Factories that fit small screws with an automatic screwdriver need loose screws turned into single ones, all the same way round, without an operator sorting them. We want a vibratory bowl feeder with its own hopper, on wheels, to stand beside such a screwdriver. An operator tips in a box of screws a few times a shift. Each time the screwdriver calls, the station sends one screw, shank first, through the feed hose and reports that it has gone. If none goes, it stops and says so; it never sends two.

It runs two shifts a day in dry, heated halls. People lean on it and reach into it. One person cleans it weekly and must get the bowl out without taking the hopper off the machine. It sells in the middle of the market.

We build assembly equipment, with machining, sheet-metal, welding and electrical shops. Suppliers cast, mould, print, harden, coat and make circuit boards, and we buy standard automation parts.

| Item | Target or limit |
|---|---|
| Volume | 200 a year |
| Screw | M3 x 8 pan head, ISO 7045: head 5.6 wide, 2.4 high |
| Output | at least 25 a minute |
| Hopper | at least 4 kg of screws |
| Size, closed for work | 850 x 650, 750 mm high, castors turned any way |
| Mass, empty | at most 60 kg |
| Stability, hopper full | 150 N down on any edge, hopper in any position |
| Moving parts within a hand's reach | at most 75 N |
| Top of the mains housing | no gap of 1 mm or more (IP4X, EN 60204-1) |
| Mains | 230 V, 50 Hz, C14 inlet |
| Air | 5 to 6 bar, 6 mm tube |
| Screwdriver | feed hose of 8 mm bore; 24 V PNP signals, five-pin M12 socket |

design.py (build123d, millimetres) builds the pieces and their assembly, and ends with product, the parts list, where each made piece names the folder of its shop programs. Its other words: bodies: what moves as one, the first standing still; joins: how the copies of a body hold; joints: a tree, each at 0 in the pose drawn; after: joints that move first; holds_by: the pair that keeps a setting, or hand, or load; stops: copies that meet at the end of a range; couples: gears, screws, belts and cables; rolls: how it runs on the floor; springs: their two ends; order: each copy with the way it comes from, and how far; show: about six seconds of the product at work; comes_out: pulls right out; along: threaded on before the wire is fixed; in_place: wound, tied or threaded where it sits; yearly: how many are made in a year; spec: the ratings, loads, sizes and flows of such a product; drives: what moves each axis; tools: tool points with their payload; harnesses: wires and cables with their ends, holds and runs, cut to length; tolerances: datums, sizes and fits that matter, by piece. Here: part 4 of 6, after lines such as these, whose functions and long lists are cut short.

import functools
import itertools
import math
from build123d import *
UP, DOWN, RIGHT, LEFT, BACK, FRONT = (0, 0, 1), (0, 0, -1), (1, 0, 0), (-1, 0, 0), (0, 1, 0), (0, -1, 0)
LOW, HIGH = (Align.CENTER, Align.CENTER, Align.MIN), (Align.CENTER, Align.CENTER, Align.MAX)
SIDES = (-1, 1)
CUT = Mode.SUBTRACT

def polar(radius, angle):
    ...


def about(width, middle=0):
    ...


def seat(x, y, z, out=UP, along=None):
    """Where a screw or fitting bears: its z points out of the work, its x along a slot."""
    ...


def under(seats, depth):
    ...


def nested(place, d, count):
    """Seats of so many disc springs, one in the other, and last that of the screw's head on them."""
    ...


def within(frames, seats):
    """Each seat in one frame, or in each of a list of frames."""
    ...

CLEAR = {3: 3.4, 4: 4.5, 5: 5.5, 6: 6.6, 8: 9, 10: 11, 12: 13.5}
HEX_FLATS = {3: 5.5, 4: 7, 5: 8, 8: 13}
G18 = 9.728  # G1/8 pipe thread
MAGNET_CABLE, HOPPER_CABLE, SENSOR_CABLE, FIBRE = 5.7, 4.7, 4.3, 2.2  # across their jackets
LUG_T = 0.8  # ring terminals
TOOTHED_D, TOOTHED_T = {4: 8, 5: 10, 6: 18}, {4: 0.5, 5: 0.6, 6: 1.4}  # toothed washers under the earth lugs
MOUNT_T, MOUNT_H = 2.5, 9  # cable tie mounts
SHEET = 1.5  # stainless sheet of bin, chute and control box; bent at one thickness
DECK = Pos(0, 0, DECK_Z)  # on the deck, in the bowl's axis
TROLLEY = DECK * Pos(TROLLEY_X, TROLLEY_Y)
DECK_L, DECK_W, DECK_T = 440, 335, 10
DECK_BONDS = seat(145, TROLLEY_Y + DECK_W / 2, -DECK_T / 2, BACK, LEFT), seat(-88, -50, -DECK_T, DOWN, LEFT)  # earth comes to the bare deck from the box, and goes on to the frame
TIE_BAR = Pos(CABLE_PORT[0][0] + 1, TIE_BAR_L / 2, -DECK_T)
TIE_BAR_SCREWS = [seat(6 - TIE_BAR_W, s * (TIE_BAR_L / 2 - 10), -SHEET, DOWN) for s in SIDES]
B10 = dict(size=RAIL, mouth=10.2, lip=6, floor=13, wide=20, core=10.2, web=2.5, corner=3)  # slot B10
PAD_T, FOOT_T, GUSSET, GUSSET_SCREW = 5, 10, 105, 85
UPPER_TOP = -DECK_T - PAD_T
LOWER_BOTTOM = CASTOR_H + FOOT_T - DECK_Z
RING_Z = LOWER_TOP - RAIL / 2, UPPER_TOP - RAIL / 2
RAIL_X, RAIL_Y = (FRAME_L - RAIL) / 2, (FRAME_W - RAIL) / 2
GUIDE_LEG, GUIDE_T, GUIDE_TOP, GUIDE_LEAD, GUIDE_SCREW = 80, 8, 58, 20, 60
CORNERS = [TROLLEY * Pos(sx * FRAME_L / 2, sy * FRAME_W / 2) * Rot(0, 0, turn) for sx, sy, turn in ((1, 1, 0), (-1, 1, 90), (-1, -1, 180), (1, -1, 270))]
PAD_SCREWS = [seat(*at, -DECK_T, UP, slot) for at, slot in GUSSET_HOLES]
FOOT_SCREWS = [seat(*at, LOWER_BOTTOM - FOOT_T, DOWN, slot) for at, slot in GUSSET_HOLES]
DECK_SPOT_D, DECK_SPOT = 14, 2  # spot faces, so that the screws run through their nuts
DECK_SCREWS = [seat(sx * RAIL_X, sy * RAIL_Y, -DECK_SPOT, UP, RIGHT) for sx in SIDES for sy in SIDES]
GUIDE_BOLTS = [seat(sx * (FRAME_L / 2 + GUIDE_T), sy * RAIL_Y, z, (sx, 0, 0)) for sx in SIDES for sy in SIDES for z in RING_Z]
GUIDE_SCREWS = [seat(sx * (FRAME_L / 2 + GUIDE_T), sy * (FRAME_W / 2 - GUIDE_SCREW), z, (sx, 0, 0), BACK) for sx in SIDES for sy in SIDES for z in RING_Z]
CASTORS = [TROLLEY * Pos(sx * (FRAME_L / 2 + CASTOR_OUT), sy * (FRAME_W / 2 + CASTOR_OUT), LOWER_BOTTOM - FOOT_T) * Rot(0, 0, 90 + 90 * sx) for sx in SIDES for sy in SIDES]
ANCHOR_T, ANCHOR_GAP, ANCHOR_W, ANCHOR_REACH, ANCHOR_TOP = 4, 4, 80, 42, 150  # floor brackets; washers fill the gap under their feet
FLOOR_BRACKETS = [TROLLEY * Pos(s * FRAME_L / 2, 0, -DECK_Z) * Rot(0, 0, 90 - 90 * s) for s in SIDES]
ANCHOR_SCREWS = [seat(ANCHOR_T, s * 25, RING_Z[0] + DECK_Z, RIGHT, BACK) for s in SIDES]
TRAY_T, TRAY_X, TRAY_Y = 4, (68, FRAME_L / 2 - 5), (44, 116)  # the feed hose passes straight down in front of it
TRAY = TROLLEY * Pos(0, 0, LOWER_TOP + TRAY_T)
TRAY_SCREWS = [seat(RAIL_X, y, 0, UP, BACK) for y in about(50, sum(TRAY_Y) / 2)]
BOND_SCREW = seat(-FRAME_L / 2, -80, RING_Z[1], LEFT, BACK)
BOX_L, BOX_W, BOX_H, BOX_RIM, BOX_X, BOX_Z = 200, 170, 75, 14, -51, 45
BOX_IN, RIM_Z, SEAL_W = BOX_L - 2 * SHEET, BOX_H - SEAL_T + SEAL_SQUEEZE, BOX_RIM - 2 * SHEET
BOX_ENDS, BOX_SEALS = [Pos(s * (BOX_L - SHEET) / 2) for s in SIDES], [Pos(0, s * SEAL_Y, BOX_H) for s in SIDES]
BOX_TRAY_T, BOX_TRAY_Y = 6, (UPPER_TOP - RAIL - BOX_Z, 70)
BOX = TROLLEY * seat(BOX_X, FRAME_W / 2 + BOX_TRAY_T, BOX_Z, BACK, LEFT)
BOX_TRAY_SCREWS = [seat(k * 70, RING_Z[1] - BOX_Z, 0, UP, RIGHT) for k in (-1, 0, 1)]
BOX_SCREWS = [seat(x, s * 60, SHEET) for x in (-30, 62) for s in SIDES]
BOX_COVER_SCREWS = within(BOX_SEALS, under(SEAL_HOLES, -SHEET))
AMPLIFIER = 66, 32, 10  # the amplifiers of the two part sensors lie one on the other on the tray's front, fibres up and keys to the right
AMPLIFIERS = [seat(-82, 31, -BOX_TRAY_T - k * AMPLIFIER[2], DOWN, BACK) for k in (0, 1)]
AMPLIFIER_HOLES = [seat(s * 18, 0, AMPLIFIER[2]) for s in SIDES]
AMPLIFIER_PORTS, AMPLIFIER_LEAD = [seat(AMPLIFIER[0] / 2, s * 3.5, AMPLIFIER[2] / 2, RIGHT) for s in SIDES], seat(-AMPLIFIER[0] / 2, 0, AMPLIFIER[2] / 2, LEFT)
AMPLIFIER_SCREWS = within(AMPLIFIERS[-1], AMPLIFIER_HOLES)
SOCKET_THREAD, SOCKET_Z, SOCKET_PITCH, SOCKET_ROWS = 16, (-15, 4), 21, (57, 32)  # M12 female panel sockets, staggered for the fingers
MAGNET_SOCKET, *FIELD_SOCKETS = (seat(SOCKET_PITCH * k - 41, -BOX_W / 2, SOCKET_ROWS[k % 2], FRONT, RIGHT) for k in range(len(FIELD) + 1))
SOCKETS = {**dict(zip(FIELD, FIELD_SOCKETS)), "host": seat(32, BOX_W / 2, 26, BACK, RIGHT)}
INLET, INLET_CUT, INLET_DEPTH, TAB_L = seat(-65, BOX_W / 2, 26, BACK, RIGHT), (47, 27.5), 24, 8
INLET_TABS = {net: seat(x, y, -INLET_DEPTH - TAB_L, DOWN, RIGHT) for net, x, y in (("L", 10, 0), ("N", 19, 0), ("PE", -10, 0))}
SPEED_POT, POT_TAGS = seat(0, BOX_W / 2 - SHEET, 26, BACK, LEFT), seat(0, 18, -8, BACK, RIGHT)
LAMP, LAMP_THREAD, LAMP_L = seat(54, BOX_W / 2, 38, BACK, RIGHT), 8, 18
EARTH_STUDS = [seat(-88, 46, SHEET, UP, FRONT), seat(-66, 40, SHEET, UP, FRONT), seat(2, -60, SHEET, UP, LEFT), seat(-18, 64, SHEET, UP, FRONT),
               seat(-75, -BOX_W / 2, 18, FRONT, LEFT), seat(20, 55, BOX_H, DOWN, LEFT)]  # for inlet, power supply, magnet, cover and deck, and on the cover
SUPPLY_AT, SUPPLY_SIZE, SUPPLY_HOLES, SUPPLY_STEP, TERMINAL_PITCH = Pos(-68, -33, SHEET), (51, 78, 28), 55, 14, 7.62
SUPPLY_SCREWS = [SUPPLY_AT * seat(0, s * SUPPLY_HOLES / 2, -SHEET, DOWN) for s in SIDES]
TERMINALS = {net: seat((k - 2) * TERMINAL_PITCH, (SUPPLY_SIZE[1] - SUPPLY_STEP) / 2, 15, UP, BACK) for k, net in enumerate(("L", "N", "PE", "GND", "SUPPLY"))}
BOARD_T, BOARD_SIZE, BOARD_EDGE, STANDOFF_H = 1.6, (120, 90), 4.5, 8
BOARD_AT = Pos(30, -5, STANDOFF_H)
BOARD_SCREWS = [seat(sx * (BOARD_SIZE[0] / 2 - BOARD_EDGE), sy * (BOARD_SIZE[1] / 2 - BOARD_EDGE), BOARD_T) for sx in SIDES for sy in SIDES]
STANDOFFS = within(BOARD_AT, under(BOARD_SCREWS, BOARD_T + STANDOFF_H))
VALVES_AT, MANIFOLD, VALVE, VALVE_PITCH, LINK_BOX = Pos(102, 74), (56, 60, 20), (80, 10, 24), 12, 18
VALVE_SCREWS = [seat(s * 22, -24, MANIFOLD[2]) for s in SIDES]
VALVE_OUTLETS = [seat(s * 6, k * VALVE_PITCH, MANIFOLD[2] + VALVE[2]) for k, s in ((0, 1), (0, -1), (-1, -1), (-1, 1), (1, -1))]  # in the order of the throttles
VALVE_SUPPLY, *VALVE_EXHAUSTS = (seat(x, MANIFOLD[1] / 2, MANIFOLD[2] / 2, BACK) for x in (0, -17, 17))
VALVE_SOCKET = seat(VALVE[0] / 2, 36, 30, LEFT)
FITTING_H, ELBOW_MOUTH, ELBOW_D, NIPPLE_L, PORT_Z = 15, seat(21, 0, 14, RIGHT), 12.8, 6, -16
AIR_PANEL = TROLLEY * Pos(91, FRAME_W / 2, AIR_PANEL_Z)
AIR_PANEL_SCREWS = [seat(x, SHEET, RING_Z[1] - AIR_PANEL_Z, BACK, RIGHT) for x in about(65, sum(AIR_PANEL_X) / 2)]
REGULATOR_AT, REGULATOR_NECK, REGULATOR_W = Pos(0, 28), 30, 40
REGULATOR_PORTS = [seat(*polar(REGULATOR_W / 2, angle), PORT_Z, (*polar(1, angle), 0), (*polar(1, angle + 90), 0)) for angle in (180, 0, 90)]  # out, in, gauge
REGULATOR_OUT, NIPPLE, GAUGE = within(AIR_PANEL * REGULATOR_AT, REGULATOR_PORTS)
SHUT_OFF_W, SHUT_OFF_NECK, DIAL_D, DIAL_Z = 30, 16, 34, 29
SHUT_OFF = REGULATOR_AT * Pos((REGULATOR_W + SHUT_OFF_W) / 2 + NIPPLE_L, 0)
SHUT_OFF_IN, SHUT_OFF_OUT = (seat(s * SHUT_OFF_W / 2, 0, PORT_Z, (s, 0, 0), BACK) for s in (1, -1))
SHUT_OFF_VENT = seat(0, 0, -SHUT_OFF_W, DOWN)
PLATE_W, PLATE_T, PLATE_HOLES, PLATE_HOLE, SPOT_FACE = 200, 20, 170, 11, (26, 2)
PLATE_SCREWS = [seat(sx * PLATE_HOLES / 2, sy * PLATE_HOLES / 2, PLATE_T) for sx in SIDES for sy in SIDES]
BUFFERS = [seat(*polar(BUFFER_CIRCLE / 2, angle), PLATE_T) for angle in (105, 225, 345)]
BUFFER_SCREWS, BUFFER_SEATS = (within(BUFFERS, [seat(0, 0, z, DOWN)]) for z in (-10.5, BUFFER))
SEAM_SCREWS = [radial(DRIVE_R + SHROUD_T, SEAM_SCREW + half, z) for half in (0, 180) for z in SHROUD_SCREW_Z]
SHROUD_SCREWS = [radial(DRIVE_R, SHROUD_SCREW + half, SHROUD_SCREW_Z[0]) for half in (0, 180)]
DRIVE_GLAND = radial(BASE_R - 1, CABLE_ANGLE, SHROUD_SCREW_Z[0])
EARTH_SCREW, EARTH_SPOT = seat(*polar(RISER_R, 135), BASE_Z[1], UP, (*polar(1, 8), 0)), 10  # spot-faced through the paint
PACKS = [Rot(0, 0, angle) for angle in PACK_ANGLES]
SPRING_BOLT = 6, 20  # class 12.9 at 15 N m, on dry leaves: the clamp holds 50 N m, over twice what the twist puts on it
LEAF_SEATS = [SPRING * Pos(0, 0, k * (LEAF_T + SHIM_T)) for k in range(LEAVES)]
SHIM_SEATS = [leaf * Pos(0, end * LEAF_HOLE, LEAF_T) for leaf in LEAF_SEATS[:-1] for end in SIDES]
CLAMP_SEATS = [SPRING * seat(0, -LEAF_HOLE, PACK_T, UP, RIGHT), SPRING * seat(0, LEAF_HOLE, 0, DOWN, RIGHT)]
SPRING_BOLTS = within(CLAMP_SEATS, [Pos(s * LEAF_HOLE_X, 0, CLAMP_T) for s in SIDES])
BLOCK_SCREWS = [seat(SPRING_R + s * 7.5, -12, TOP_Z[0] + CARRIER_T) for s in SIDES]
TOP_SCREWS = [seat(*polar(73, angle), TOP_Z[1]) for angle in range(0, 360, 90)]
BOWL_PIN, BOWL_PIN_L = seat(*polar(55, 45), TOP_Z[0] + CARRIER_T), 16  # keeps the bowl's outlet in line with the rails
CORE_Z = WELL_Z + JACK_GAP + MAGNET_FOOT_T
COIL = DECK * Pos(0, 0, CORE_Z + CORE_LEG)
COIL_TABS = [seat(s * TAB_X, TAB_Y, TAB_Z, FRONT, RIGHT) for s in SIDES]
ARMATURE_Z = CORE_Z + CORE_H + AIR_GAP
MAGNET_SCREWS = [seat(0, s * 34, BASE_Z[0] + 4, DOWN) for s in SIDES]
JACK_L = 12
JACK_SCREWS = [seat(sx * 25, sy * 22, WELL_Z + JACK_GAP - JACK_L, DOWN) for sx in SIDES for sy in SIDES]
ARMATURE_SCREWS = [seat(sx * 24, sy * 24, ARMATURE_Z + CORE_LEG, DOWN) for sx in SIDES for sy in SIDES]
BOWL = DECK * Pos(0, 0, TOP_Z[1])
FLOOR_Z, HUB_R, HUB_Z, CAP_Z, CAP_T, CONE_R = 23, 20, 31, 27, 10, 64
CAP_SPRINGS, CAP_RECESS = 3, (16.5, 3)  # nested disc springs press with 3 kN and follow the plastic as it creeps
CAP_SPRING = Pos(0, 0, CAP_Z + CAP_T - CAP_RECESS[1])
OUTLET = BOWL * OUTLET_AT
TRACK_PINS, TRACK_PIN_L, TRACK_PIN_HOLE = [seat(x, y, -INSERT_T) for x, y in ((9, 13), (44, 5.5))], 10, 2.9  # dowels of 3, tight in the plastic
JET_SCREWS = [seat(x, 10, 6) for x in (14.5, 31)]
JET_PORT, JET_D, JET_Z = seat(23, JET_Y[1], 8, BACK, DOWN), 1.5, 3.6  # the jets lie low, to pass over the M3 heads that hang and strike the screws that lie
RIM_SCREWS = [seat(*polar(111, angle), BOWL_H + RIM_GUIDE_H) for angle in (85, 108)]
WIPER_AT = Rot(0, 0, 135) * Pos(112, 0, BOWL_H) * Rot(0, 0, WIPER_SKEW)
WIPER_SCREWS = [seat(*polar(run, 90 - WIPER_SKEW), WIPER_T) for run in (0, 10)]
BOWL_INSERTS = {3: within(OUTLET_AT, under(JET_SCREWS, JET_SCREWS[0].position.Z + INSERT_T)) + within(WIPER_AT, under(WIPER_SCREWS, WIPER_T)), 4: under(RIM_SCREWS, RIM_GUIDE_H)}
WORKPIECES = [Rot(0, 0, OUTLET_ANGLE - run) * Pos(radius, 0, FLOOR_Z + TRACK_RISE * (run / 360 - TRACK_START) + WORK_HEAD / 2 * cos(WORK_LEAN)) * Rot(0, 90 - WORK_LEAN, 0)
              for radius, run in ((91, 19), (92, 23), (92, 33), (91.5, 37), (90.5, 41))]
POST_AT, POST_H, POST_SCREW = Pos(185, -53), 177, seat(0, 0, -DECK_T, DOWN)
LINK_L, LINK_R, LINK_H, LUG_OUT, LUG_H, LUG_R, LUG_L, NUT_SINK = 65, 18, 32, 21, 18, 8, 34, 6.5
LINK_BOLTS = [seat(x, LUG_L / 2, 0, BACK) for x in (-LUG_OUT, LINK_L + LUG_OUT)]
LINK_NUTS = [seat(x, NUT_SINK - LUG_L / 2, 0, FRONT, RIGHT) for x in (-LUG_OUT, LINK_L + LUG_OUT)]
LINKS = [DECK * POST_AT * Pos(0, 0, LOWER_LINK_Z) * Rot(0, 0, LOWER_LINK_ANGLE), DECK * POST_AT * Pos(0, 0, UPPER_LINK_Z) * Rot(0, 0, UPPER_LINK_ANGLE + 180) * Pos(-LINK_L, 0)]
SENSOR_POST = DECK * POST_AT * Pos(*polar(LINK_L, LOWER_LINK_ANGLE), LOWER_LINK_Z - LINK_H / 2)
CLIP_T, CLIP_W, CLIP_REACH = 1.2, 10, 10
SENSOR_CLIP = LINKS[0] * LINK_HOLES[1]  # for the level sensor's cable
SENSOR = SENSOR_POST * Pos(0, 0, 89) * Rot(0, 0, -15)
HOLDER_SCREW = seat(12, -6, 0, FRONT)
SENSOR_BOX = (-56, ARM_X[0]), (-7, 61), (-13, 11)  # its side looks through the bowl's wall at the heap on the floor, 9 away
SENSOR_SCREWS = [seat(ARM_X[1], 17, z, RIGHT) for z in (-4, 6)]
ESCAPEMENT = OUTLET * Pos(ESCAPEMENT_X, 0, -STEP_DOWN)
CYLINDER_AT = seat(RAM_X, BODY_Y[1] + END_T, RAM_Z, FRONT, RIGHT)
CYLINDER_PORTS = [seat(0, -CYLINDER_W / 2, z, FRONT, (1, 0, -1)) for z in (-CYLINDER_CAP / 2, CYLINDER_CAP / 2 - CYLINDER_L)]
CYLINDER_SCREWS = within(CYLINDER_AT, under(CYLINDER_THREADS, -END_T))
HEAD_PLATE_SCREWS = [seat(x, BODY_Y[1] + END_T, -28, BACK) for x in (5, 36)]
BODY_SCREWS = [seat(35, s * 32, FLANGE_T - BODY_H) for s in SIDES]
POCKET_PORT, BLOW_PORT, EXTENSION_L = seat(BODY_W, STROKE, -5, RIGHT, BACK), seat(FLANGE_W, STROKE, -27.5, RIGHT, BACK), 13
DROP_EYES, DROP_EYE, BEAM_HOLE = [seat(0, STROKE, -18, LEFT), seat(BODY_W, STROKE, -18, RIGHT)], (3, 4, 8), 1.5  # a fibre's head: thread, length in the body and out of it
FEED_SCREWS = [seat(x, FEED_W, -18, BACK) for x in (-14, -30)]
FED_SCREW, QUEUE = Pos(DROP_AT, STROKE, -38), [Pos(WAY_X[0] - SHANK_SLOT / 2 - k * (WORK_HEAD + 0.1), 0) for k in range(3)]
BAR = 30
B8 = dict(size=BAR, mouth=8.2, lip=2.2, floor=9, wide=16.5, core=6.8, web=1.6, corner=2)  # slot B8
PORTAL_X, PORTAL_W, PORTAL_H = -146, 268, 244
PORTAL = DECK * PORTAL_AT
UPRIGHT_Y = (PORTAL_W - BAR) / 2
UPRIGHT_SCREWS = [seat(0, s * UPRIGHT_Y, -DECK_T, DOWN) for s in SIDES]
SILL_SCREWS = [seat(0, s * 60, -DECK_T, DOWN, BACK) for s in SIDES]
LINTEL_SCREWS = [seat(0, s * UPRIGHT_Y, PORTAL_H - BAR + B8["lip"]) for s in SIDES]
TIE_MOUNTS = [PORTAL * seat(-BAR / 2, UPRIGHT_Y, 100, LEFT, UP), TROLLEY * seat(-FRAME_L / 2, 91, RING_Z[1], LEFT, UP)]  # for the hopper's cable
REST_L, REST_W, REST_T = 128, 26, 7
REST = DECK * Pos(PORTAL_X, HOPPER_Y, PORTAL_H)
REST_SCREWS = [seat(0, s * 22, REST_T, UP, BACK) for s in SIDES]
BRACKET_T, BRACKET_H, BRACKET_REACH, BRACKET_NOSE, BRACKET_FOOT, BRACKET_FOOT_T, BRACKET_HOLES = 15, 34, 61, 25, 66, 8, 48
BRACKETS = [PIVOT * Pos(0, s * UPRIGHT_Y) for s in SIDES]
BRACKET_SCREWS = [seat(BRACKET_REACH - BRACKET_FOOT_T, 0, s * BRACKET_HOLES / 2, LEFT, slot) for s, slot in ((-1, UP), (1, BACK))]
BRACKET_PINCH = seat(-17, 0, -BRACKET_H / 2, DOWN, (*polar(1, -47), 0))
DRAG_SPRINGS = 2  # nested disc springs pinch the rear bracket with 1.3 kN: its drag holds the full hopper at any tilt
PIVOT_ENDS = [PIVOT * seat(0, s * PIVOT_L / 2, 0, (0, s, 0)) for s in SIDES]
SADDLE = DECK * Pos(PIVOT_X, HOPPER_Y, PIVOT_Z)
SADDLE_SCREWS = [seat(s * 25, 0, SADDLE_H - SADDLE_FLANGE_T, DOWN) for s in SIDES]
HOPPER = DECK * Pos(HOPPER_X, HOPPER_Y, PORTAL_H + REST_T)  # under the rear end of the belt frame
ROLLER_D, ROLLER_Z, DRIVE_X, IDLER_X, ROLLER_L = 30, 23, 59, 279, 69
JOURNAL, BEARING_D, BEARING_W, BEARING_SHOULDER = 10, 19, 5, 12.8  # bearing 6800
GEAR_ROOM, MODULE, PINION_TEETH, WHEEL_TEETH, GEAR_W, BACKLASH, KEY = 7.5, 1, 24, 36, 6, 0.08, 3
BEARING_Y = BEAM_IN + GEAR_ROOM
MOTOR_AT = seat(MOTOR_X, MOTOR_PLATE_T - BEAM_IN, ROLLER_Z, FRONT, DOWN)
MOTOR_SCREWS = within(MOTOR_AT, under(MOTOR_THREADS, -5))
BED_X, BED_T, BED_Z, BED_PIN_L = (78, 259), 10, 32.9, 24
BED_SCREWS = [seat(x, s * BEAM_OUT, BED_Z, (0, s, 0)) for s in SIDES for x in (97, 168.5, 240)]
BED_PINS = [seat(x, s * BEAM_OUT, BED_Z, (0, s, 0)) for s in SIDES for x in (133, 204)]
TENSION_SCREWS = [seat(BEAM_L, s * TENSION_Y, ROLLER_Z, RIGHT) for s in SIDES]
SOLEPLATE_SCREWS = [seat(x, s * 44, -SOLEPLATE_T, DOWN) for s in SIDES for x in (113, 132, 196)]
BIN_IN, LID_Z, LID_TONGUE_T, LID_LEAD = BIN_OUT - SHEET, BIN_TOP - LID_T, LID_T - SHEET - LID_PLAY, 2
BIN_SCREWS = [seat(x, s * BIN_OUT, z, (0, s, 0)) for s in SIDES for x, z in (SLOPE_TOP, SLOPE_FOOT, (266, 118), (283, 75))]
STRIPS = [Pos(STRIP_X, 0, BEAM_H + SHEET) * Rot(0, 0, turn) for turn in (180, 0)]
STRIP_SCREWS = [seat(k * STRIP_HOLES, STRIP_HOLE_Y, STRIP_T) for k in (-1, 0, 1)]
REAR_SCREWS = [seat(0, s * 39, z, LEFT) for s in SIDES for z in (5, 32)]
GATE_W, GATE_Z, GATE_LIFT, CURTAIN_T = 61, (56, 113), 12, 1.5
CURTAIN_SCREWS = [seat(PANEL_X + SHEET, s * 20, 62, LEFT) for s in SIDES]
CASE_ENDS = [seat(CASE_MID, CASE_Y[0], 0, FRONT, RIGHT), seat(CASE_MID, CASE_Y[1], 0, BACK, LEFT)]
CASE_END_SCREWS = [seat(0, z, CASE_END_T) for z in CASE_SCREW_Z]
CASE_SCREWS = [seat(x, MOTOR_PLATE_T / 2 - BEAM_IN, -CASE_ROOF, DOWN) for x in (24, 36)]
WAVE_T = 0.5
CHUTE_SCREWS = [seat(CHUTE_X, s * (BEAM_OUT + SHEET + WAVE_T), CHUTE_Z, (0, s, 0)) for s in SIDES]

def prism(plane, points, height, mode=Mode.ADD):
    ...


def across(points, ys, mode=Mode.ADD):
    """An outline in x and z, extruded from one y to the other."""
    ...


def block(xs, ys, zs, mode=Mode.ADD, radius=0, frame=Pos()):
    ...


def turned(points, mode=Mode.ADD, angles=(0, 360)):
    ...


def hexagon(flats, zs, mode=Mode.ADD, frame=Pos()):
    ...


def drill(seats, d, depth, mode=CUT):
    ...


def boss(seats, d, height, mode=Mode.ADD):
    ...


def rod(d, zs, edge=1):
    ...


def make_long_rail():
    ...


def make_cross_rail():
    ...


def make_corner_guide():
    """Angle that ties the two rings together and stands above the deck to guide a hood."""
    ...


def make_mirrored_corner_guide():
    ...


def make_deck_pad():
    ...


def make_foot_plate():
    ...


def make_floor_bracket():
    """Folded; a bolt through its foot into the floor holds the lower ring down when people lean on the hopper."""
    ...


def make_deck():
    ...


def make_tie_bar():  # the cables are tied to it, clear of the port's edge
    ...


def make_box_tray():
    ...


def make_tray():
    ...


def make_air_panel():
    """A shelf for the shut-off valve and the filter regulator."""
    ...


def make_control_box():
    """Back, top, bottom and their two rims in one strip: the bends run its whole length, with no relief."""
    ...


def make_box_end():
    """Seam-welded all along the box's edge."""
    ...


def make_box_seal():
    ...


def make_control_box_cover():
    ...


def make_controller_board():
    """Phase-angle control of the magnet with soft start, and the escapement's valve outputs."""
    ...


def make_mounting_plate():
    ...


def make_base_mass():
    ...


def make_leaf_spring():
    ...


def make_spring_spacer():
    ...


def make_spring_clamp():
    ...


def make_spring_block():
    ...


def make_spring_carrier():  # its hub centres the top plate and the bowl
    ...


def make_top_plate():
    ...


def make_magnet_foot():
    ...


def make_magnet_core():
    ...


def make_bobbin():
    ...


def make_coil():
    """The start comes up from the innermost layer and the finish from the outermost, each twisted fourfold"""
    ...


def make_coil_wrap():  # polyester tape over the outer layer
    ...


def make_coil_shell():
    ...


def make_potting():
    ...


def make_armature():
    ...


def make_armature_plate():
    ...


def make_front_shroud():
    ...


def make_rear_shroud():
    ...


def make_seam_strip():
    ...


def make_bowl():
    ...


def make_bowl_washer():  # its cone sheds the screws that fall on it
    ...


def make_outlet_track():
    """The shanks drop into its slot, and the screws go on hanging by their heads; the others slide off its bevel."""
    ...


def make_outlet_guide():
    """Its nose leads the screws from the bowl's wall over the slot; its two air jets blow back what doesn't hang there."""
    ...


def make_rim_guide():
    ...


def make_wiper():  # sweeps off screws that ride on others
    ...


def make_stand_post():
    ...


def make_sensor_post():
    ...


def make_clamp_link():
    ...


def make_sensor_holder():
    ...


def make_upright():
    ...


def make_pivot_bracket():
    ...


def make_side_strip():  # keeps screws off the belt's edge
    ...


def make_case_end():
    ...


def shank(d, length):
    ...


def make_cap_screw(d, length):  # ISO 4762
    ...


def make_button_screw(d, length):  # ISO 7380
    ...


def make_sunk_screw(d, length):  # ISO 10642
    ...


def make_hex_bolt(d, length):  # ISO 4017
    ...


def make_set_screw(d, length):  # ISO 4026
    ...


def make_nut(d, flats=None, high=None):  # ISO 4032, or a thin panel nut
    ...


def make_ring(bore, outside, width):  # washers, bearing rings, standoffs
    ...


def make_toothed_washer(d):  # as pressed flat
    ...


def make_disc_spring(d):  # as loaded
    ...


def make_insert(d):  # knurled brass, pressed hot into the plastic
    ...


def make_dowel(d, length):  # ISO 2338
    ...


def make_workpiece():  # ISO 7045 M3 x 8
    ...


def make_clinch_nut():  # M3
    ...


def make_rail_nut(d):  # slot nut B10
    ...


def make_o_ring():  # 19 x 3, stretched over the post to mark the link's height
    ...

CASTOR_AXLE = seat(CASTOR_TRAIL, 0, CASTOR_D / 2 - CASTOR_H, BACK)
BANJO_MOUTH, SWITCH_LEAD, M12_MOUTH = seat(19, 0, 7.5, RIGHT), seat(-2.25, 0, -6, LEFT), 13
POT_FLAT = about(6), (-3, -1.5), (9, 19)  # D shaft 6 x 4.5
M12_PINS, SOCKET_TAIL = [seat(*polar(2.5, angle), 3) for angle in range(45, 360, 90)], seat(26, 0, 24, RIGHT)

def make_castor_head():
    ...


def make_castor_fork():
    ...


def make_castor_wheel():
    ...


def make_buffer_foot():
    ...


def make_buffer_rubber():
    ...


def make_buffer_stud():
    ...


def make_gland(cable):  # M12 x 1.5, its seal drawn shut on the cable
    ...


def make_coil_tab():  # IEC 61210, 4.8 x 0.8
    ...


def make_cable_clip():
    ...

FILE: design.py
@functools.cache
def make_throttle_stem():
    with BuildPart() as stem:
        turned([*shank(5, 3.5), (2.5, 0), (3.5, 0), (3.5, 22), (4, 22), (4, 27, 0.5), (0, 27)])
        hexagon(8, (0, 2))
        boss([seat(0, 0, -3.5)], 2, 12.5, CUT)
        boss([seat(0, 0, 7.5, RIGHT)], 2, 5, CUT)
    return stem.part


@functools.cache
def make_throttle_banjo():
    with BuildPart() as banjo:
        boss([seat(0, 0, 2)], 10.5, 11)
        boss([seat(0, 0, 7.5, RIGHT)], 9, 19)
        boss([Pos()], 7, 14, CUT)
        drill([BANJO_MOUTH], 4, 13)  # push-in 4
        drill([BANJO_MOUTH], 2, 19)
    return banjo.part


def make_port_extension():
    with BuildPart() as extension:
        hexagon(7, (0, EXTENSION_L))
        Cylinder(2.5, 3.5, align=HIGH)
        drill([seat(0, 0, EXTENSION_L)], 5, 5)
        Hole(1)
    return extension.part


@functools.cache
def make_part_sensor():
    with BuildPart() as amplifier:
        Box(*AMPLIFIER, align=LOW)
        fillet(amplifier.edges().filter_by(Axis.Z), 2)
        boss([seat(x, -AMPLIFIER[1] / 2, AMPLIFIER[2] / 2, FRONT) for x in (-24, -16, 22)], 5, 0.8)  # teach-in keys
        drill(AMPLIFIER_HOLES, CLEAR[3], AMPLIFIER[2])
        drill(AMPLIFIER_PORTS, FIBRE + 0.1, 12)
    return amplifier.part


@functools.cache
def make_fibre_head(d, inside, outside):  # with its lock nut
    with BuildPart() as head:
        rod(d, (-inside, outside), 0.3)
        hexagon(HEX_FLATS[d], (0, 0.6 * d))
    return head.part


def make_level_sensor():
    with BuildPart() as sensor:
        block(*SENSOR_BOX)
        fillet(sensor.edges().filter_by(Axis.Y), 2)
        drill(SENSOR_SCREWS, 4, 14)
    return sensor.part


def make_sensor_plug():  # M12 male
    with BuildPart() as plug:
        turned([(0, 0), (6, 0), (6, M12_MOUTH - 0.5), (5.5, M12_MOUTH), (4.1, M12_MOUTH), (4.1, 3), (0, 3)])
        boss(M12_PINS, 1, 7)
        block(about(1.2), (3.2, 4.5), (3, 12))  # key
    return plug.part


def make_cable_socket():  # M12 female, angled, moulded on its cable
    reach, _, high = SOCKET_TAIL.position
    with BuildPart() as socket:
        turned([(0, 4), (4, 4), (4, M12_MOUTH), (6, M12_MOUTH), (6, 5), (7.3, 5), (7.3, 16), (6, 16), (6, high + 6, 3), (0, high + 6)])
        drill([SOCKET_TAIL], 9, reach, Mode.ADD)
        boss(M12_PINS, 1.1, 9, CUT)
        block(about(1.4), (3.1, 4.5), (3, M12_MOUTH), CUT)  # keyway
    return socket.part


def make_valve_terminal():
    with BuildPart() as terminal:
        Box(*MANIFOLD, align=LOW)
        with Locations(*[(0, k * VALVE_PITCH, MANIFOLD[2]) for k in (-1, 0, 1)]):
            Box(*VALVE, align=LOW)
        block((VALVE[0] / 2, VALVE[0] / 2 + LINK_BOX), (-20, 46), (MANIFOLD[2], MANIFOLD[2] + VALVE[2]), radius=2)  # links the coils to the plug
        boss([VALVE_SOCKET], 12, M12_MOUTH)
        boss(under([VALVE_SOCKET], -3), 8.2, 10, CUT)
        drill(VALVE_SCREWS, CLEAR[4], MANIFOLD[2])
        drill([VALVE_SUPPLY, *VALVE_EXHAUSTS], G18, 8)
        drill(VALVE_OUTLETS, 5, 5)
    return terminal.part

@functools.cache
def make_push_in(tube, thread, length, flats):
    with BuildPart() as fitting:
        turned([(0, -length), (thread / 2, -length), (thread / 2, 0), (flats / 2 - 0.5, 0), (flats / 2 - 0.5, FITTING_H, 1), (0, FITTING_H)])
        hexagon(flats, (0, 5))
        drill([seat(0, 0, FITTING_H)], tube, 14)
        Hole(tube / 2 - 0.7)
    return fitting.part


@functools.cache
def make_elbow():
    reach, _, high = ELBOW_MOUTH.position
    with BuildPart() as elbow:
        turned([*shank(G18, 6), (G18 / 2, 0), (6.2, 0), (6.2, high + 6, 3), (0, high + 6)])
        hexagon(13, (0, 5))
        drill(under([ELBOW_MOUTH], 2.5), ELBOW_D, reach - 2.5, Mode.ADD)
        drill([ELBOW_MOUTH], 10, 2.5, Mode.ADD)  # release collar
        drill([ELBOW_MOUTH], 6, 16)  # push-in 6
        drill([ELBOW_MOUTH], 4.2, reach)
        drill([seat(0, 0, high + 2.5)], 4.6, high + 10)
    return elbow.part


def make_shut_off_valve():
    with BuildPart() as valve:
        block(about(SHUT_OFF_W), about(SHUT_OFF_W), (-SHUT_OFF_W, 0), radius=2)
        boss([Pos()], SHUT_OFF_NECK, 8)
        drill([seat(0, 0, 8)], 8.1, 14)
        drill([SHUT_OFF_IN, SHUT_OFF_OUT, SHUT_OFF_VENT], G18, 8)
    return valve.part


def make_shut_off_knob():
    with BuildPart() as knob:
        turned([(0, -6), (4, -6), (4, 8.5), (14, 8.5), (14, 14, 1.5), (0, 14)])
        block(about(26), about(7), (14, 26), radius=3)
    return knob.part


def make_double_nipple():
    with BuildPart() as nipple:
        rod(G18, (-6, NIPPLE_L + 6), 0.6)
        hexagon(14, (0, NIPPLE_L))
        Hole(2.5)
    return nipple.part


def make_gauge():
    rim = DIAL_D / 2
    with BuildPart() as gauge:
        turned([*shank(G18, 8), (G18 / 2, 8), (18.5, 8, 2), (18.5, 28), (19.5, 28), (19.5, 34, 0.9), (rim, 34), (rim, DIAL_Z), (0, DIAL_Z)])
        block(about(14), about(14), (0, 8))
        boss([seat(0, 0, DIAL_Z)], 4, 1.5)
        prism(Plane.XY.offset(DIAL_Z + 1).rotated((0, 0, 135)), [(-1, -5), (1, -5), (0, 14)], 0.5)
    return gauge.part


def make_gauge_dial():
    with BuildPart() as dial:
        with BuildSketch(Plane.XY.offset(DIAL_Z)):
            Circle(DIAL_D / 2)
            Circle(2, mode=CUT)
            with PolarLocations(14.5, 11, -45, 270, endpoint=True):
                Rectangle(2.5, 0.5, mode=CUT)
        extrude(amount=0.5)
    return dial.part


def make_pilot_lamp():
    with BuildPart() as lamp:
        turned([*shank(LAMP_THREAD, LAMP_L), (LAMP_THREAD / 2, 0), (5, 0), (5, 1.5, 0.5), (2.5, 1.5), (2.5, 2.5, 0.9), (0, 2.5)])
    return lamp.part


@functools.cache
def make_silencer():
    with BuildPart() as silencer:
        turned([(0, -6), (G18 / 2, -6), (G18 / 2, 3), (4, 12), (0, 12)])
        hexagon(13, (0, 3))
    return silencer.part


def make_filter_regulator():
    with BuildPart() as unit:
        block(about(REGULATOR_W), about(REGULATOR_W), (-32, 0), radius=4)
        turned([(0, -95), (4, -95), (4, -85), (17, -85, 10), (17, -32), (REGULATOR_NECK / 2, -32), (REGULATOR_NECK / 2, 12), (13.5, 12), (13, 42, 3), (0, 42)])
        drill(REGULATOR_PORTS, G18, 8)
    return unit.part


def make_power_supply():
    with BuildPart() as supply:
        Box(*SUPPLY_SIZE, align=LOW)
        block(about(SUPPLY_STEP), about(SUPPLY_SIZE[0]), (0, SUPPLY_SIZE[2]), CUT, frame=TERMINALS["PE"])
        for terminal in TERMINALS.values():
            boss([terminal], 3, 3)
            boss(under([terminal], -LUG_T), 5.4, 2)
            for s in SIDES:
                block(about(SUPPLY_STEP), about(1, s * TERMINAL_PITCH / 2), (0, 7), frame=terminal)
        drill([seat(8 * i - 12, 8 * k - 27, SUPPLY_SIZE[2]) for i in range(4) for k in range(6)], 5, 1)  # vents
        drill([seat(0, s * SUPPLY_HOLES / 2, 0, DOWN) for s in SIDES], 3, 5)
    return supply.part


def make_mains_inlet():
    wide, high = INLET_CUT
    with BuildPart() as inlet:
        block(about(wide + 3), about(high + 3), (0, 2.5), radius=2)
        block(about(wide - 0.2), about(high - 0.2), (-INLET_DEPTH, 0))
        for tab in INLET_TABS.values():
            block(about(4.8), about(0.8), (-TAB_L, 0), frame=tab)
        for s in SIDES:  # snap arms
            across([(s * (wide / 2 - 1), -SHEET), (s * (wide / 2 + 0.5), -SHEET), (s * (wide / 2 - 1), -12)], about(8))
        block((-22, 2), about(19), (-14, 3), CUT, radius=3)  # C14
        with Locations((-17, 2, -14), (-10, -2, -14), (-3, 2, -14)):
            Box(2, 4, 15, align=LOW)
        block((9, 21), about(19), (2.5, 6), radius=1)  # rocker
    return inlet.part


@functools.cache
def make_panel_socket(poles):  # M12 x 1 female, IEC 61076-2
    (back, mouth), thread = SOCKET_Z, SOCKET_THREAD / 2
    with BuildPart() as socket:
        turned([(0, back), (thread, back), (thread, 0), (10, 0), (10, mouth), (6, mouth), (6, -5), (4, -5), (4, 3.5), (0, 3.5)])
        drill([*[seat(*polar(2.5, angle), mouth) for angle in range(45, 360, 90)], seat(0, 0, mouth)][:poles], 1.1, 9)
        block(about(1.4), (3.2, 4.5), (-5, mouth), CUT)  # keyway
    return socket.part


def make_potentiometer():
    with BuildPart() as pot:
        turned([(0, -12), (12, -12), (12, 0), (5, 0), (5, 7), (3.05, 7), (3.05, -5), (0, -5)])
        for x in (-5, 0, 5):
            block(about(2.5, x), about(0.5), (-9, 0), frame=POT_TAGS)
    return pot.part


def make_potentiometer_shaft():
    with BuildPart() as shaft:
        rod(6, (-5, 19), 0.4)
        block(*POT_FLAT, CUT)
    return shaft.part


def make_speed_knob():
    with BuildPart() as knob:
        turned([(0, 19), (3, 19), (3, 7.5), (10, 7.5), (9, 22, 1.5), (0, 22)])
        block(*POT_FLAT)
        block(about(1), (2, 10), (21.5, 22), CUT)  # its pointer
    return knob.part


# ---------------------------------------------------------------- places of repeated parts in the product
AT = {
    "Long rail": [TROLLEY * seat(0, s * RAIL_Y, z, RIGHT, BACK) for z in RING_Z for s in SIDES],
    "Cross rail": [TROLLEY * seat(s * RAIL_X, 0, z, FRONT, RIGHT) for z in RING_Z for s in SIDES],
    "Upright": [PORTAL * Pos(0, s * UPRIGHT_Y, (PORTAL_H - BAR) / 2) for s in SIDES],
    "Sill": [PORTAL * seat(0, 0, BAR / 2, FRONT, RIGHT)],
    "Lintel": [PORTAL * seat(0, 0, PORTAL_H - BAR / 2, FRONT, RIGHT)],
    "Pad screw": within(CORNERS, PAD_SCREWS),
    "Foot screw": within(CORNERS, FOOT_SCREWS),
    "Guide bolt": within(TROLLEY, GUIDE_BOLTS),
    "Guide screw": within(TROLLEY, GUIDE_SCREWS),
    "Deck screw": within(TROLLEY, DECK_SCREWS),
    "Floor bracket": FLOOR_BRACKETS,
    "Floor bracket screw": within(FLOOR_BRACKETS, ANCHOR_SCREWS),
    "Tie bar screw": within(DECK * TIE_BAR, TIE_BAR_SCREWS),
    "Tray screw": within(TRAY, TRAY_SCREWS),
    "Box tray screw": within(BOX, BOX_TRAY_SCREWS),
    "Bond washer": [TROLLEY * BOND_SCREW],
    "Bond screw": under([TROLLEY * BOND_SCREW], -TOOTHED_T[6] - LUG_T),
    "Deck bond washer": within(DECK, DECK_BONDS),
    "Deck bond screw": within(DECK, under(DECK_BONDS, -TOOTHED_T[5] - LUG_T)),
    "Box screw": within(BOX, BOX_SCREWS),
    "Box cover screw": within(BOX, BOX_COVER_SCREWS),
    "Cover nut": within(within(BOX, BOX_COVER_SCREWS), [seat(0, 0, RIM_Z - BOX_H - 2 * SHEET, DOWN)]),
    "Box end": within(BOX, BOX_ENDS),
    "Box seal": within(BOX, BOX_SEALS),
    "Part sensor": within(BOX, AMPLIFIERS),
    "Part sensor screw": within(BOX, AMPLIFIER_SCREWS),
    "Magnet socket": [BOX * MAGNET_SOCKET],
    "Signal socket": within(BOX, SOCKETS.values()),
    "Socket nut": within(within(BOX, [MAGNET_SOCKET, *SOCKETS.values()]), [seat(0, 0, -SHEET, DOWN)]),
    "Earth stud": within(BOX, under(EARTH_STUDS, SHEET)),
    "Earth nut": within(BOX, under(EARTH_STUDS, -LUG_T)),
    "Supply screw": within(BOX, SUPPLY_SCREWS),
    "Board screw": within(BOX * BOARD_AT, BOARD_SCREWS),
    "Valve screw": within(TRAY * VALVES_AT, VALVE_SCREWS),
    "Outlet fitting": within(TRAY * VALVES_AT, VALVE_OUTLETS),
    "Supply fitting": [TRAY * VALVES_AT * VALVE_SUPPLY],
    "Elbow fitting": [REGULATOR_OUT, AIR_PANEL * SHUT_OFF * SHUT_OFF_IN],
    "Silencer": [*within(TRAY * VALVES_AT, VALVE_EXHAUSTS), AIR_PANEL * SHUT_OFF * SHUT_OFF_VENT],
    "Air panel screw": within(AIR_PANEL, AIR_PANEL_SCREWS),
    "Tie mount": TIE_MOUNTS,
    "Upper mount screw": under(TIE_MOUNTS[:1], -MOUNT_T),
    "Lower mount screw": under(TIE_MOUNTS[1:], -MOUNT_T),
    "Plate screw": within(DECK, PLATE_SCREWS),
    "Plate washer": within(DECK, under(PLATE_SCREWS, SPOT_FACE[1])),
    "Buffer screw": within(DECK, BUFFER_SCREWS),
    "Leaf spring": within(within(DECK, PACKS), LEAF_SEATS),
    "Spring spacer": within(within(DECK, PACKS), SHIM_SEATS),
    "Spring clamp": within(within(DECK, PACKS), CLAMP_SEATS),
    "Spring bolt": within(within(DECK, PACKS), SPRING_BOLTS),
    "Block screw": within(within(DECK, PACKS), BLOCK_SCREWS),
    "Top plate screw": within(DECK, TOP_SCREWS),
    "Coil tab": within(COIL, COIL_TABS),
    "Magnet screw": within(DECK, MAGNET_SCREWS),
    "Jack screw": within(DECK, JACK_SCREWS),
    "Armature screw": within(DECK, ARMATURE_SCREWS),
    "Shroud screw": within(DECK, SEAM_SCREWS + SHROUD_SCREWS),
    "Centre spring": nested(BOWL * CAP_SPRING, 8, CAP_SPRINGS)[:-1],
    "Centre screw": nested(BOWL * CAP_SPRING, 8, CAP_SPRINGS)[-1:],
    "Insert M3": within(BOWL, BOWL_INSERTS[3]),
    "Insert M4": within(BOWL, BOWL_INSERTS[4]),
    "Track dowel": within(OUTLET, under(TRACK_PINS, TRACK_PIN_L / 2)),
    "Outlet screw": within(OUTLET, JET_SCREWS),
    "Wiper screw": within(BOWL * WIPER_AT, WIPER_SCREWS),
    "Workpiece": within(BOWL, WORKPIECES),
    "Rim screw": within(BOWL, RIM_SCREWS),
    "Link bolt": within(LINKS, LINK_BOLTS),
    "Link nut": within(LINKS, LINK_NUTS),
    "Sensor screw": within(SENSOR, SENSOR_SCREWS),
    "Body screw": within(ESCAPEMENT, BODY_SCREWS),
    "Queued screw": within(ESCAPEMENT, QUEUE),
    "Drop fibre head": within(ESCAPEMENT, DROP_EYES),
    "Feed rail screw": within(ESCAPEMENT, FEED_SCREWS),
    "Cylinder screw": within(ESCAPEMENT, CYLINDER_SCREWS),
    "Cylinder plate screw": within(ESCAPEMENT, HEAD_PLATE_SCREWS),
    "Throttle": within(ESCAPEMENT * CYLINDER_AT, CYLINDER_PORTS),
    "Jet throttle": [*within(ESCAPEMENT, [POCKET_PORT * Pos(0, 0, EXTENSION_L), BLOW_PORT]), OUTLET * JET_PORT],
    "Upright screw": within(PORTAL, UPRIGHT_SCREWS),
    "Sill screw": within(PORTAL, SILL_SCREWS),
    "Lintel screw": within(PORTAL, LINTEL_SCREWS),
    "Rest screw": within(REST, REST_SCREWS),
    "Bracket screw": within(BRACKETS, BRACKET_SCREWS),
    "Drag spring": nested(BRACKETS[1] * BRACKET_PINCH, 6, DRAG_SPRINGS)[:-1],
    "Drag screw": nested(BRACKETS[1] * BRACKET_PINCH, 6, DRAG_SPRINGS)[-1:],
    "Pivot washer": PIVOT_ENDS,
    "Pivot screw": under(PIVOT_ENDS, -2),
    "Saddle screw": within(SADDLE, SADDLE_SCREWS),
    "Soleplate screw": within(HOPPER, SOLEPLATE_SCREWS),
    "Bed screw": within(HOPPER, BED_SCREWS),
    "Bed dowel": within(HOPPER, under(BED_PINS, BED_PIN_L + 0.5)),
    "Motor screw": within(HOPPER, MOTOR_SCREWS),
    "Drive bearing": [HOPPER * seat(DRIVE_X, s * BEARING_Y, ROLLER_Z, (0, s, 0)) for s in SIDES],
    "Idler bearing": [HOPPER * seat(IDLER_X, s * (ROLLER_L / 2 - BEARING_W), ROLLER_Z, (0, s, 0)) for s in SIDES],
    "Tension screw": within(HOPPER, TENSION_SCREWS),
    "Strip screw": within(within(HOPPER, STRIPS), STRIP_SCREWS),
    "Bin screw": within(HOPPER, BIN_SCREWS),
    "Bin nut": within(within(HOPPER, BIN_SCREWS), [seat(0, 0, -2 * SHEET, DOWN)]),
    "Rear cover screw": within(HOPPER, REAR_SCREWS),
    "Curtain screw": within(HOPPER, CURTAIN_SCREWS),
    "Curtain washer": within(within(HOPPER, CURTAIN_SCREWS), [seat(0, 0, -SHEET - CURTAIN_T, DOWN)]),
    "Chute screw": within(HOPPER, CHUTE_SCREWS),
    "Chute washer": within(HOPPER, under(CHUTE_SCREWS, WAVE_T)),
    "Case screw": within(HOPPER, CASE_SCREWS),
    "Case end": within(HOPPER, CASE_ENDS),
    "Case end screw": within(within(HOPPER, CASE_ENDS), CASE_END_SCREWS),
}
AT["Curtain nut"] = under(AT["Curtain washer"], -0.5)
AT["Rail nut M8"] = under(under(AT["Foot screw"], FOOT_T) + under(AT["Guide screw"], GUIDE_T) + under(AT["Deck screw"], DECK_T - DECK_SPOT + PAD_T) + under(AT["Floor bracket screw"], ANCHOR_T), B10["lip"])
AT["Rail nut M6"] = under(under(AT["Pad screw"], PAD_T) + under(AT["Tray screw"], TRAY_T) + under(AT["Box tray screw"], BOX_TRAY_T) + under(AT["Air panel screw"], SHEET)
                          + AT["Bond washer"] + [TIE_MOUNTS[1] * Rot(0, 0, 90)], B10["lip"])
AT["Portal nut"] = under(under(AT["Sill screw"], DECK_T) + under(AT["Rest screw"], REST_T) + under(AT["Bracket screw"], BRACKET_FOOT_T) + TIE_MOUNTS[:1], B8["lip"])
DRIVE_AXIS = HOPPER * seat(DRIVE_X, 0, ROLLER_Z, FRONT, RIGHT) * Rot(0, 0, 180 / WHEEL_TEETH)
IDLER_AXIS = HOPPER * seat(IDLER_X, 0, ROLLER_Z, FRONT, RIGHT)
MOTOR = HOPPER * MOTOR_AT
CYLINDER = ESCAPEMENT * CYLINDER_AT
LID = HOPPER * Pos(0, 0, LID_Z)


if __name__ == "__main__":
    long_rail, cross_rail, upright = make_long_rail(), make_cross_rail(), make_upright()
    guide, mirrored_guide, deck_pad, foot_plate = make_corner_guide(), make_mirrored_corner_guide(), make_deck_pad(), make_foot_plate()
    leaf, spacer, spring_clamp, spring_block, seam_strip = make_leaf_spring(), make_spring_spacer(), make_spring_clamp(), make_spring_block(), make_seam_strip()
    link, bracket, side_strip, case_end = make_clamp_link(), make_pivot_bracket(), make_side_strip(), make_case_end()
    box_end, box_seal, floor_bracket = make_box_end(), make_box_seal(), make_floor_bracket()
    inner_ring, outer_ring = make_ring(JOURNAL, 12.9, BEARING_W), make_ring(13, BEARING_D, BEARING_W)
    assembly = Compound(children=[
        *[place * long_rail for place in AT["Long rail"]],  # Long rail
        *[place * cross_rail for place in AT["Cross rail"]],  # Cross rail
        *[place * guide for place in CORNERS[::2]],  # Corner guide
        *[place * Rot(0, 0, 90) * mirrored_guide for place in CORNERS[1::2]],  # Mirrored corner guide
        *[place * Pos(0, 0, UPPER_TOP) * deck_pad for place in CORNERS],  # Deck pad
        *[place * Pos(0, 0, LOWER_BOTTOM - FOOT_T) * foot_plate for place in CORNERS],  # Foot plate
        DECK * make_deck(),  # Deck-1
        *[place * make_rail_nut(8) for place in AT["Rail nut M8"]],  # Rail nut M8
        *[place * make_rail_nut(6) for place in AT["Rail nut M6"]],  # Rail nut M6
        *[place * make_sunk_screw(6, 16) for place in AT["Pad screw"]],  # Pad screw
        *[place * make_sunk_screw(8, 22) for place in AT["Foot screw"]],  # Foot screw
        *[place * make_sunk_screw(12, 30) for place in AT["Guide bolt"]],  # Guide bolt
        *[place * make_sunk_screw(8, 20) for place in AT["Guide screw"]],  # Guide screw
        *[place * make_cap_screw(8, 25) for place in AT["Deck screw"]],  # Deck screw
        DECK * TIE_BAR * make_tie_bar(),  # Tie bar-1
        *[place * make_button_screw(3, 8) for place in AT["Tie bar screw"]],  # Tie bar screw
        *[place * make_castor_head() for place in CASTORS],  # Castor head
        *[place * make_castor_fork() for place in CASTORS],  # Castor fork
        *[place * CASTOR_AXLE * make_castor_wheel() for place in CASTORS],  # Castor wheel
        *[place * floor_bracket for place in AT["Floor bracket"]],  # Floor bracket
        *[place * make_cap_screw(8, 16) for place in AT["Floor bracket screw"]],  # Floor bracket screw

        TRAY * make_tray(),  # Tray-1
        *[place * make_cap_screw(6, 16) for place in AT["Tray screw"]],  # Tray screw
        BOX * make_box_tray(),  # Box tray-1
        *[place * make_sunk_screw(6, 18) for place in AT["Box tray screw"]],  # Box tray screw
        *[place * make_toothed_washer(5) for place in AT["Deck bond washer"]],  # Deck bond washer
        *[place * make_button_screw(5, 10) for place in AT["Deck bond screw"]],  # Deck bond screw
        AT["Bond washer"][0] * make_toothed_washer(6),  # Bond washer-1
        AT["Bond screw"][0] * make_button_screw(6, 14),  # Bond screw-1
        BOX * make_control_box(),  # Control box-1
        *[place * box_end for place in AT["Box end"]],  # Box end
        BOX * make_control_box_cover(),  # Control box cover-1
        *[place * box_seal for place in AT["Box seal"]],  # Box seal
        *[place * make_button_screw(4, 6) for place in AT["Box screw"]],  # Box screw
        *[place * make_button_screw(3, 8) for place in AT["Box cover screw"]],  # Box cover screw
        *[place * make_clinch_nut() for place in AT["Cover nut"]],  # Cover nut
        AT["Magnet socket"][0] * make_panel_socket(3),  # Magnet socket-1
        *[place * make_panel_socket(5) for place in AT["Signal socket"]],  # Signal socket
        *[place * make_nut(SOCKET_THREAD, 19, 3) for place in AT["Socket nut"]],  # Socket nut
        *[place * make_dowel(4, 10) for place in AT["Earth stud"]],  # Earth stud
        *[place * make_nut(4, high=5) for place in AT["Earth nut"]],  # Earth nut
        BOX * INLET * make_mains_inlet(),  # Mains inlet-1
        BOX * SPEED_POT * make_potentiometer(),  # Potentiometer-1
        BOX * SPEED_POT * make_potentiometer_shaft(),  # Potentiometer shaft-1
        BOX * SPEED_POT * make_speed_knob(),  # Speed knob-1
        BOX * SPEED_POT * Pos(0, 0, SHEET) * make_nut(10, 13, 2),  # Potentiometer nut-1
        BOX * LAMP * make_pilot_lamp(),  # Pilot lamp-1
        BOX * LAMP * seat(0, 0, -SHEET, DOWN) * make_nut(LAMP_THREAD, 10, 2),  # Lamp nut-1
        BOX * SUPPLY_AT * make_power_supply(),  # Power supply-1
        *[place * make_button_screw(3, 5) for place in AT["Supply screw"]],  # Supply screw
        BOX * BOARD_AT * make_controller_board(),  # Controller board-1
        *[BOX * place * make_ring(3, 4.2, STANDOFF_H) for place in STANDOFFS],  # Standoff
        *[place * make_button_screw(3, 6) for place in AT["Board screw"]],  # Board screw
        TRAY * VALVES_AT * make_valve_terminal(),  # Valve terminal-1
        *[place * make_cap_screw(4, 25) for place in AT["Valve screw"]],  # Valve screw
        *[place * make_push_in(4, 5, 4, 10) for place in AT["Outlet fitting"]],  # Outlet fitting
        *[place * make_push_in(6, G18, 6, 13) for place in AT["Supply fitting"]],  # Supply fitting
        *[place * make_silencer() for place in AT["Silencer"]],  # Silencer

        AIR_PANEL * REGULATOR_AT * make_filter_regulator(),  # Filter regulator-1
        AIR_PANEL * REGULATOR_AT * Pos(0, 0, SHEET) * make_nut(REGULATOR_NECK, 36, 6),  # Regulator nut-1
        NIPPLE * make_double_nipple(),  # Double nipple-1
        *[place * make_elbow() for place in AT["Elbow fitting"]],  # Elbow fitting
        AIR_PANEL * make_air_panel(),  # Air panel-1
        *[place * make_button_screw(6, 14) for place in AT["Air panel screw"]],  # Air panel screw
        AIR_PANEL * SHUT_OFF * make_shut_off_valve(),  # Shut-off valve-1
        AIR_PANEL * SHUT_OFF * make_shut_off_knob(),  # Shut-off knob-1
        AIR_PANEL * SHUT_OFF * Pos(0, 0, SHEET) * make_nut(SHUT_OFF_NECK, 19, 3),  # Shut-off nut-1
        GAUGE * make_gauge(),  # Gauge-1
        GAUGE * make_gauge_dial(),  # Gauge dial-1

        DECK * make_mounting_plate(),  # Mounting plate-1
        *[place * make_ring(8.4, 24, 2) for place in AT["Plate washer"]],  # Plate washer
        *[place * make_button_screw(8, 30) for place in AT["Plate screw"]],  # Plate screw
        *[DECK * place * make_buffer_foot() for place in BUFFERS],  # Buffer foot
        *[DECK * place * make_buffer_rubber() for place in BUFFERS],  # Buffer rubber
        *[DECK * place * make_buffer_stud() for place in BUFFERS],  # Buffer stud
        *[place * make_cap_screw(6, 16) for place in AT["Buffer screw"]],  # Buffer screw
        DECK * make_base_mass(),  # Base mass-1
        *[place * leaf for place in AT["Leaf spring"]],  # Leaf spring
        *[place * spacer for place in AT["Spring spacer"]],  # Spring spacer
        *[place * spring_clamp for place in AT["Spring clamp"]],  # Spring clamp
        *[place * make_cap_screw(*SPRING_BOLT) for place in AT["Spring bolt"]],  # Spring bolt
        *[DECK * place * spring_block for place in PACKS],  # Spring block
        *[place * make_sunk_screw(5, 20) for place in AT["Block screw"]],  # Block screw
        DECK * make_spring_carrier(),  # Spring carrier-1
        DECK * make_top_plate(),  # Top plate-1
        *[place * make_sunk_screw(5, 14) for place in AT["Top plate screw"]],  # Top plate screw
        DECK * BOWL_PIN * make_dowel(5, BOWL_PIN_L),  # Bowl dowel-1
        DECK * make_magnet_foot(),  # Magnet foot-1
        DECK * Pos(0, 0, CORE_Z) * make_magnet_core(),  # Magnet core-1
        COIL * make_bobbin(),  # Bobbin-1
        COIL * make_coil(),  # Coil-1
        COIL * make_coil_wrap(),  # Coil wrap-1
        COIL * make_coil_shell(),  # Coil shell-1
        COIL * make_potting(),  # Potting-1
        *[place * make_coil_tab() for place in AT["Coil tab"]],  # Coil tab
        *[place * make_cap_screw(6, 20) for place in AT["Magnet screw"]],  # Magnet screw
        *[place * make_set_screw(6, JACK_L) for place in AT["Jack screw"]],  # Jack screw
        DECK * Pos(0, 0, ARMATURE_Z) * make_armature(),  # Armature-1
        DECK * make_armature_plate(),  # Armature plate-1
        *[place * make_cap_screw(5, 12) for place in AT["Armature screw"]],  # Armature screw
        DECK * EARTH_SCREW * Pos(0, 0, -TOOTHED_T[4]) * make_toothed_washer(4),  # Earth washer-1
        DECK * EARTH_SCREW * Pos(0, 0, LUG_T) * make_button_screw(4, 8),  # Earth screw-1
        DECK * make_front_shroud(),  # Front shroud-1
        DECK * Rot(0, 0, 180) * make_rear_shroud(),  # Rear shroud-1
        *[DECK * Rot(0, 0, half) * seam_strip for half in (0, 180)],  # Seam strip
        *[place * make_button_screw(5, 8) for place in AT["Shroud screw"]],  # Shroud screw
        DECK * DRIVE_GLAND * make_gland(MAGNET_CABLE),  # Drive gland-1

        BOWL * make_bowl(),  # Bowl-1
        BOWL * Pos(0, 0, CAP_Z) * make_bowl_washer(),  # Bowl washer-1
        *[place * make_disc_spring(8) for place in AT["Centre spring"]],  # Centre spring
        AT["Centre screw"][0] * make_button_screw(8, 50),  # Centre screw-1
        *[place * make_insert(3) for place in AT["Insert M3"]],  # Insert M3
        *[place * make_insert(4) for place in AT["Insert M4"]],  # Insert M4
        *[place * make_dowel(3, TRACK_PIN_L) for place in AT["Track dowel"]],  # Track dowel
        OUTLET * make_outlet_track(),  # Outlet track-1
        OUTLET * make_outlet_guide(),  # Outlet guide-1
        *[place * make_cap_screw(3, 25) for place in AT["Outlet screw"]],  # Outlet screw
        BOWL * make_rim_guide(),  # Rim guide-1
        *[place * make_sunk_screw(4, 16) for place in AT["Rim screw"]],  # Rim screw
        BOWL * WIPER_AT * make_wiper(),  # Wiper-1
        *[place * make_button_screw(3, 6) for place in AT["Wiper screw"]],  # Wiper screw
        *[place * make_workpiece() for place in AT["Workpiece"]],  # Workpiece

        DECK * POST_AT * make_stand_post(),  # Stand post-1
        DECK * POST_AT * POST_SCREW * make_sunk_screw(8, 25),  # Post screw-1
        *[place * link for place in LINKS],  # Clamp link
        *[place * make_hex_bolt(8, 35) for place in AT["Link bolt"]],  # Link bolt
        *[place * make_nut(8, high=6.8) for place in AT["Link nut"]],  # Link nut
        LINKS[0] * Pos(0, 0, LINK_H / 2 + 1.5) * make_o_ring(),  # Post ring-1
        SENSOR_CLIP * make_cable_clip(),  # Cable clip-1
        SENSOR_CLIP * Pos(0, 0, 2 * CLIP_T) * make_button_screw(4, 10),  # Cable clip screw-1
        SENSOR_POST * make_sensor_post(),  # Sensor post-1
        SENSOR * make_sensor_holder(),  # Sensor holder-1
        SENSOR * HOLDER_SCREW * make_cap_screw(4, 16),  # Holder screw-1
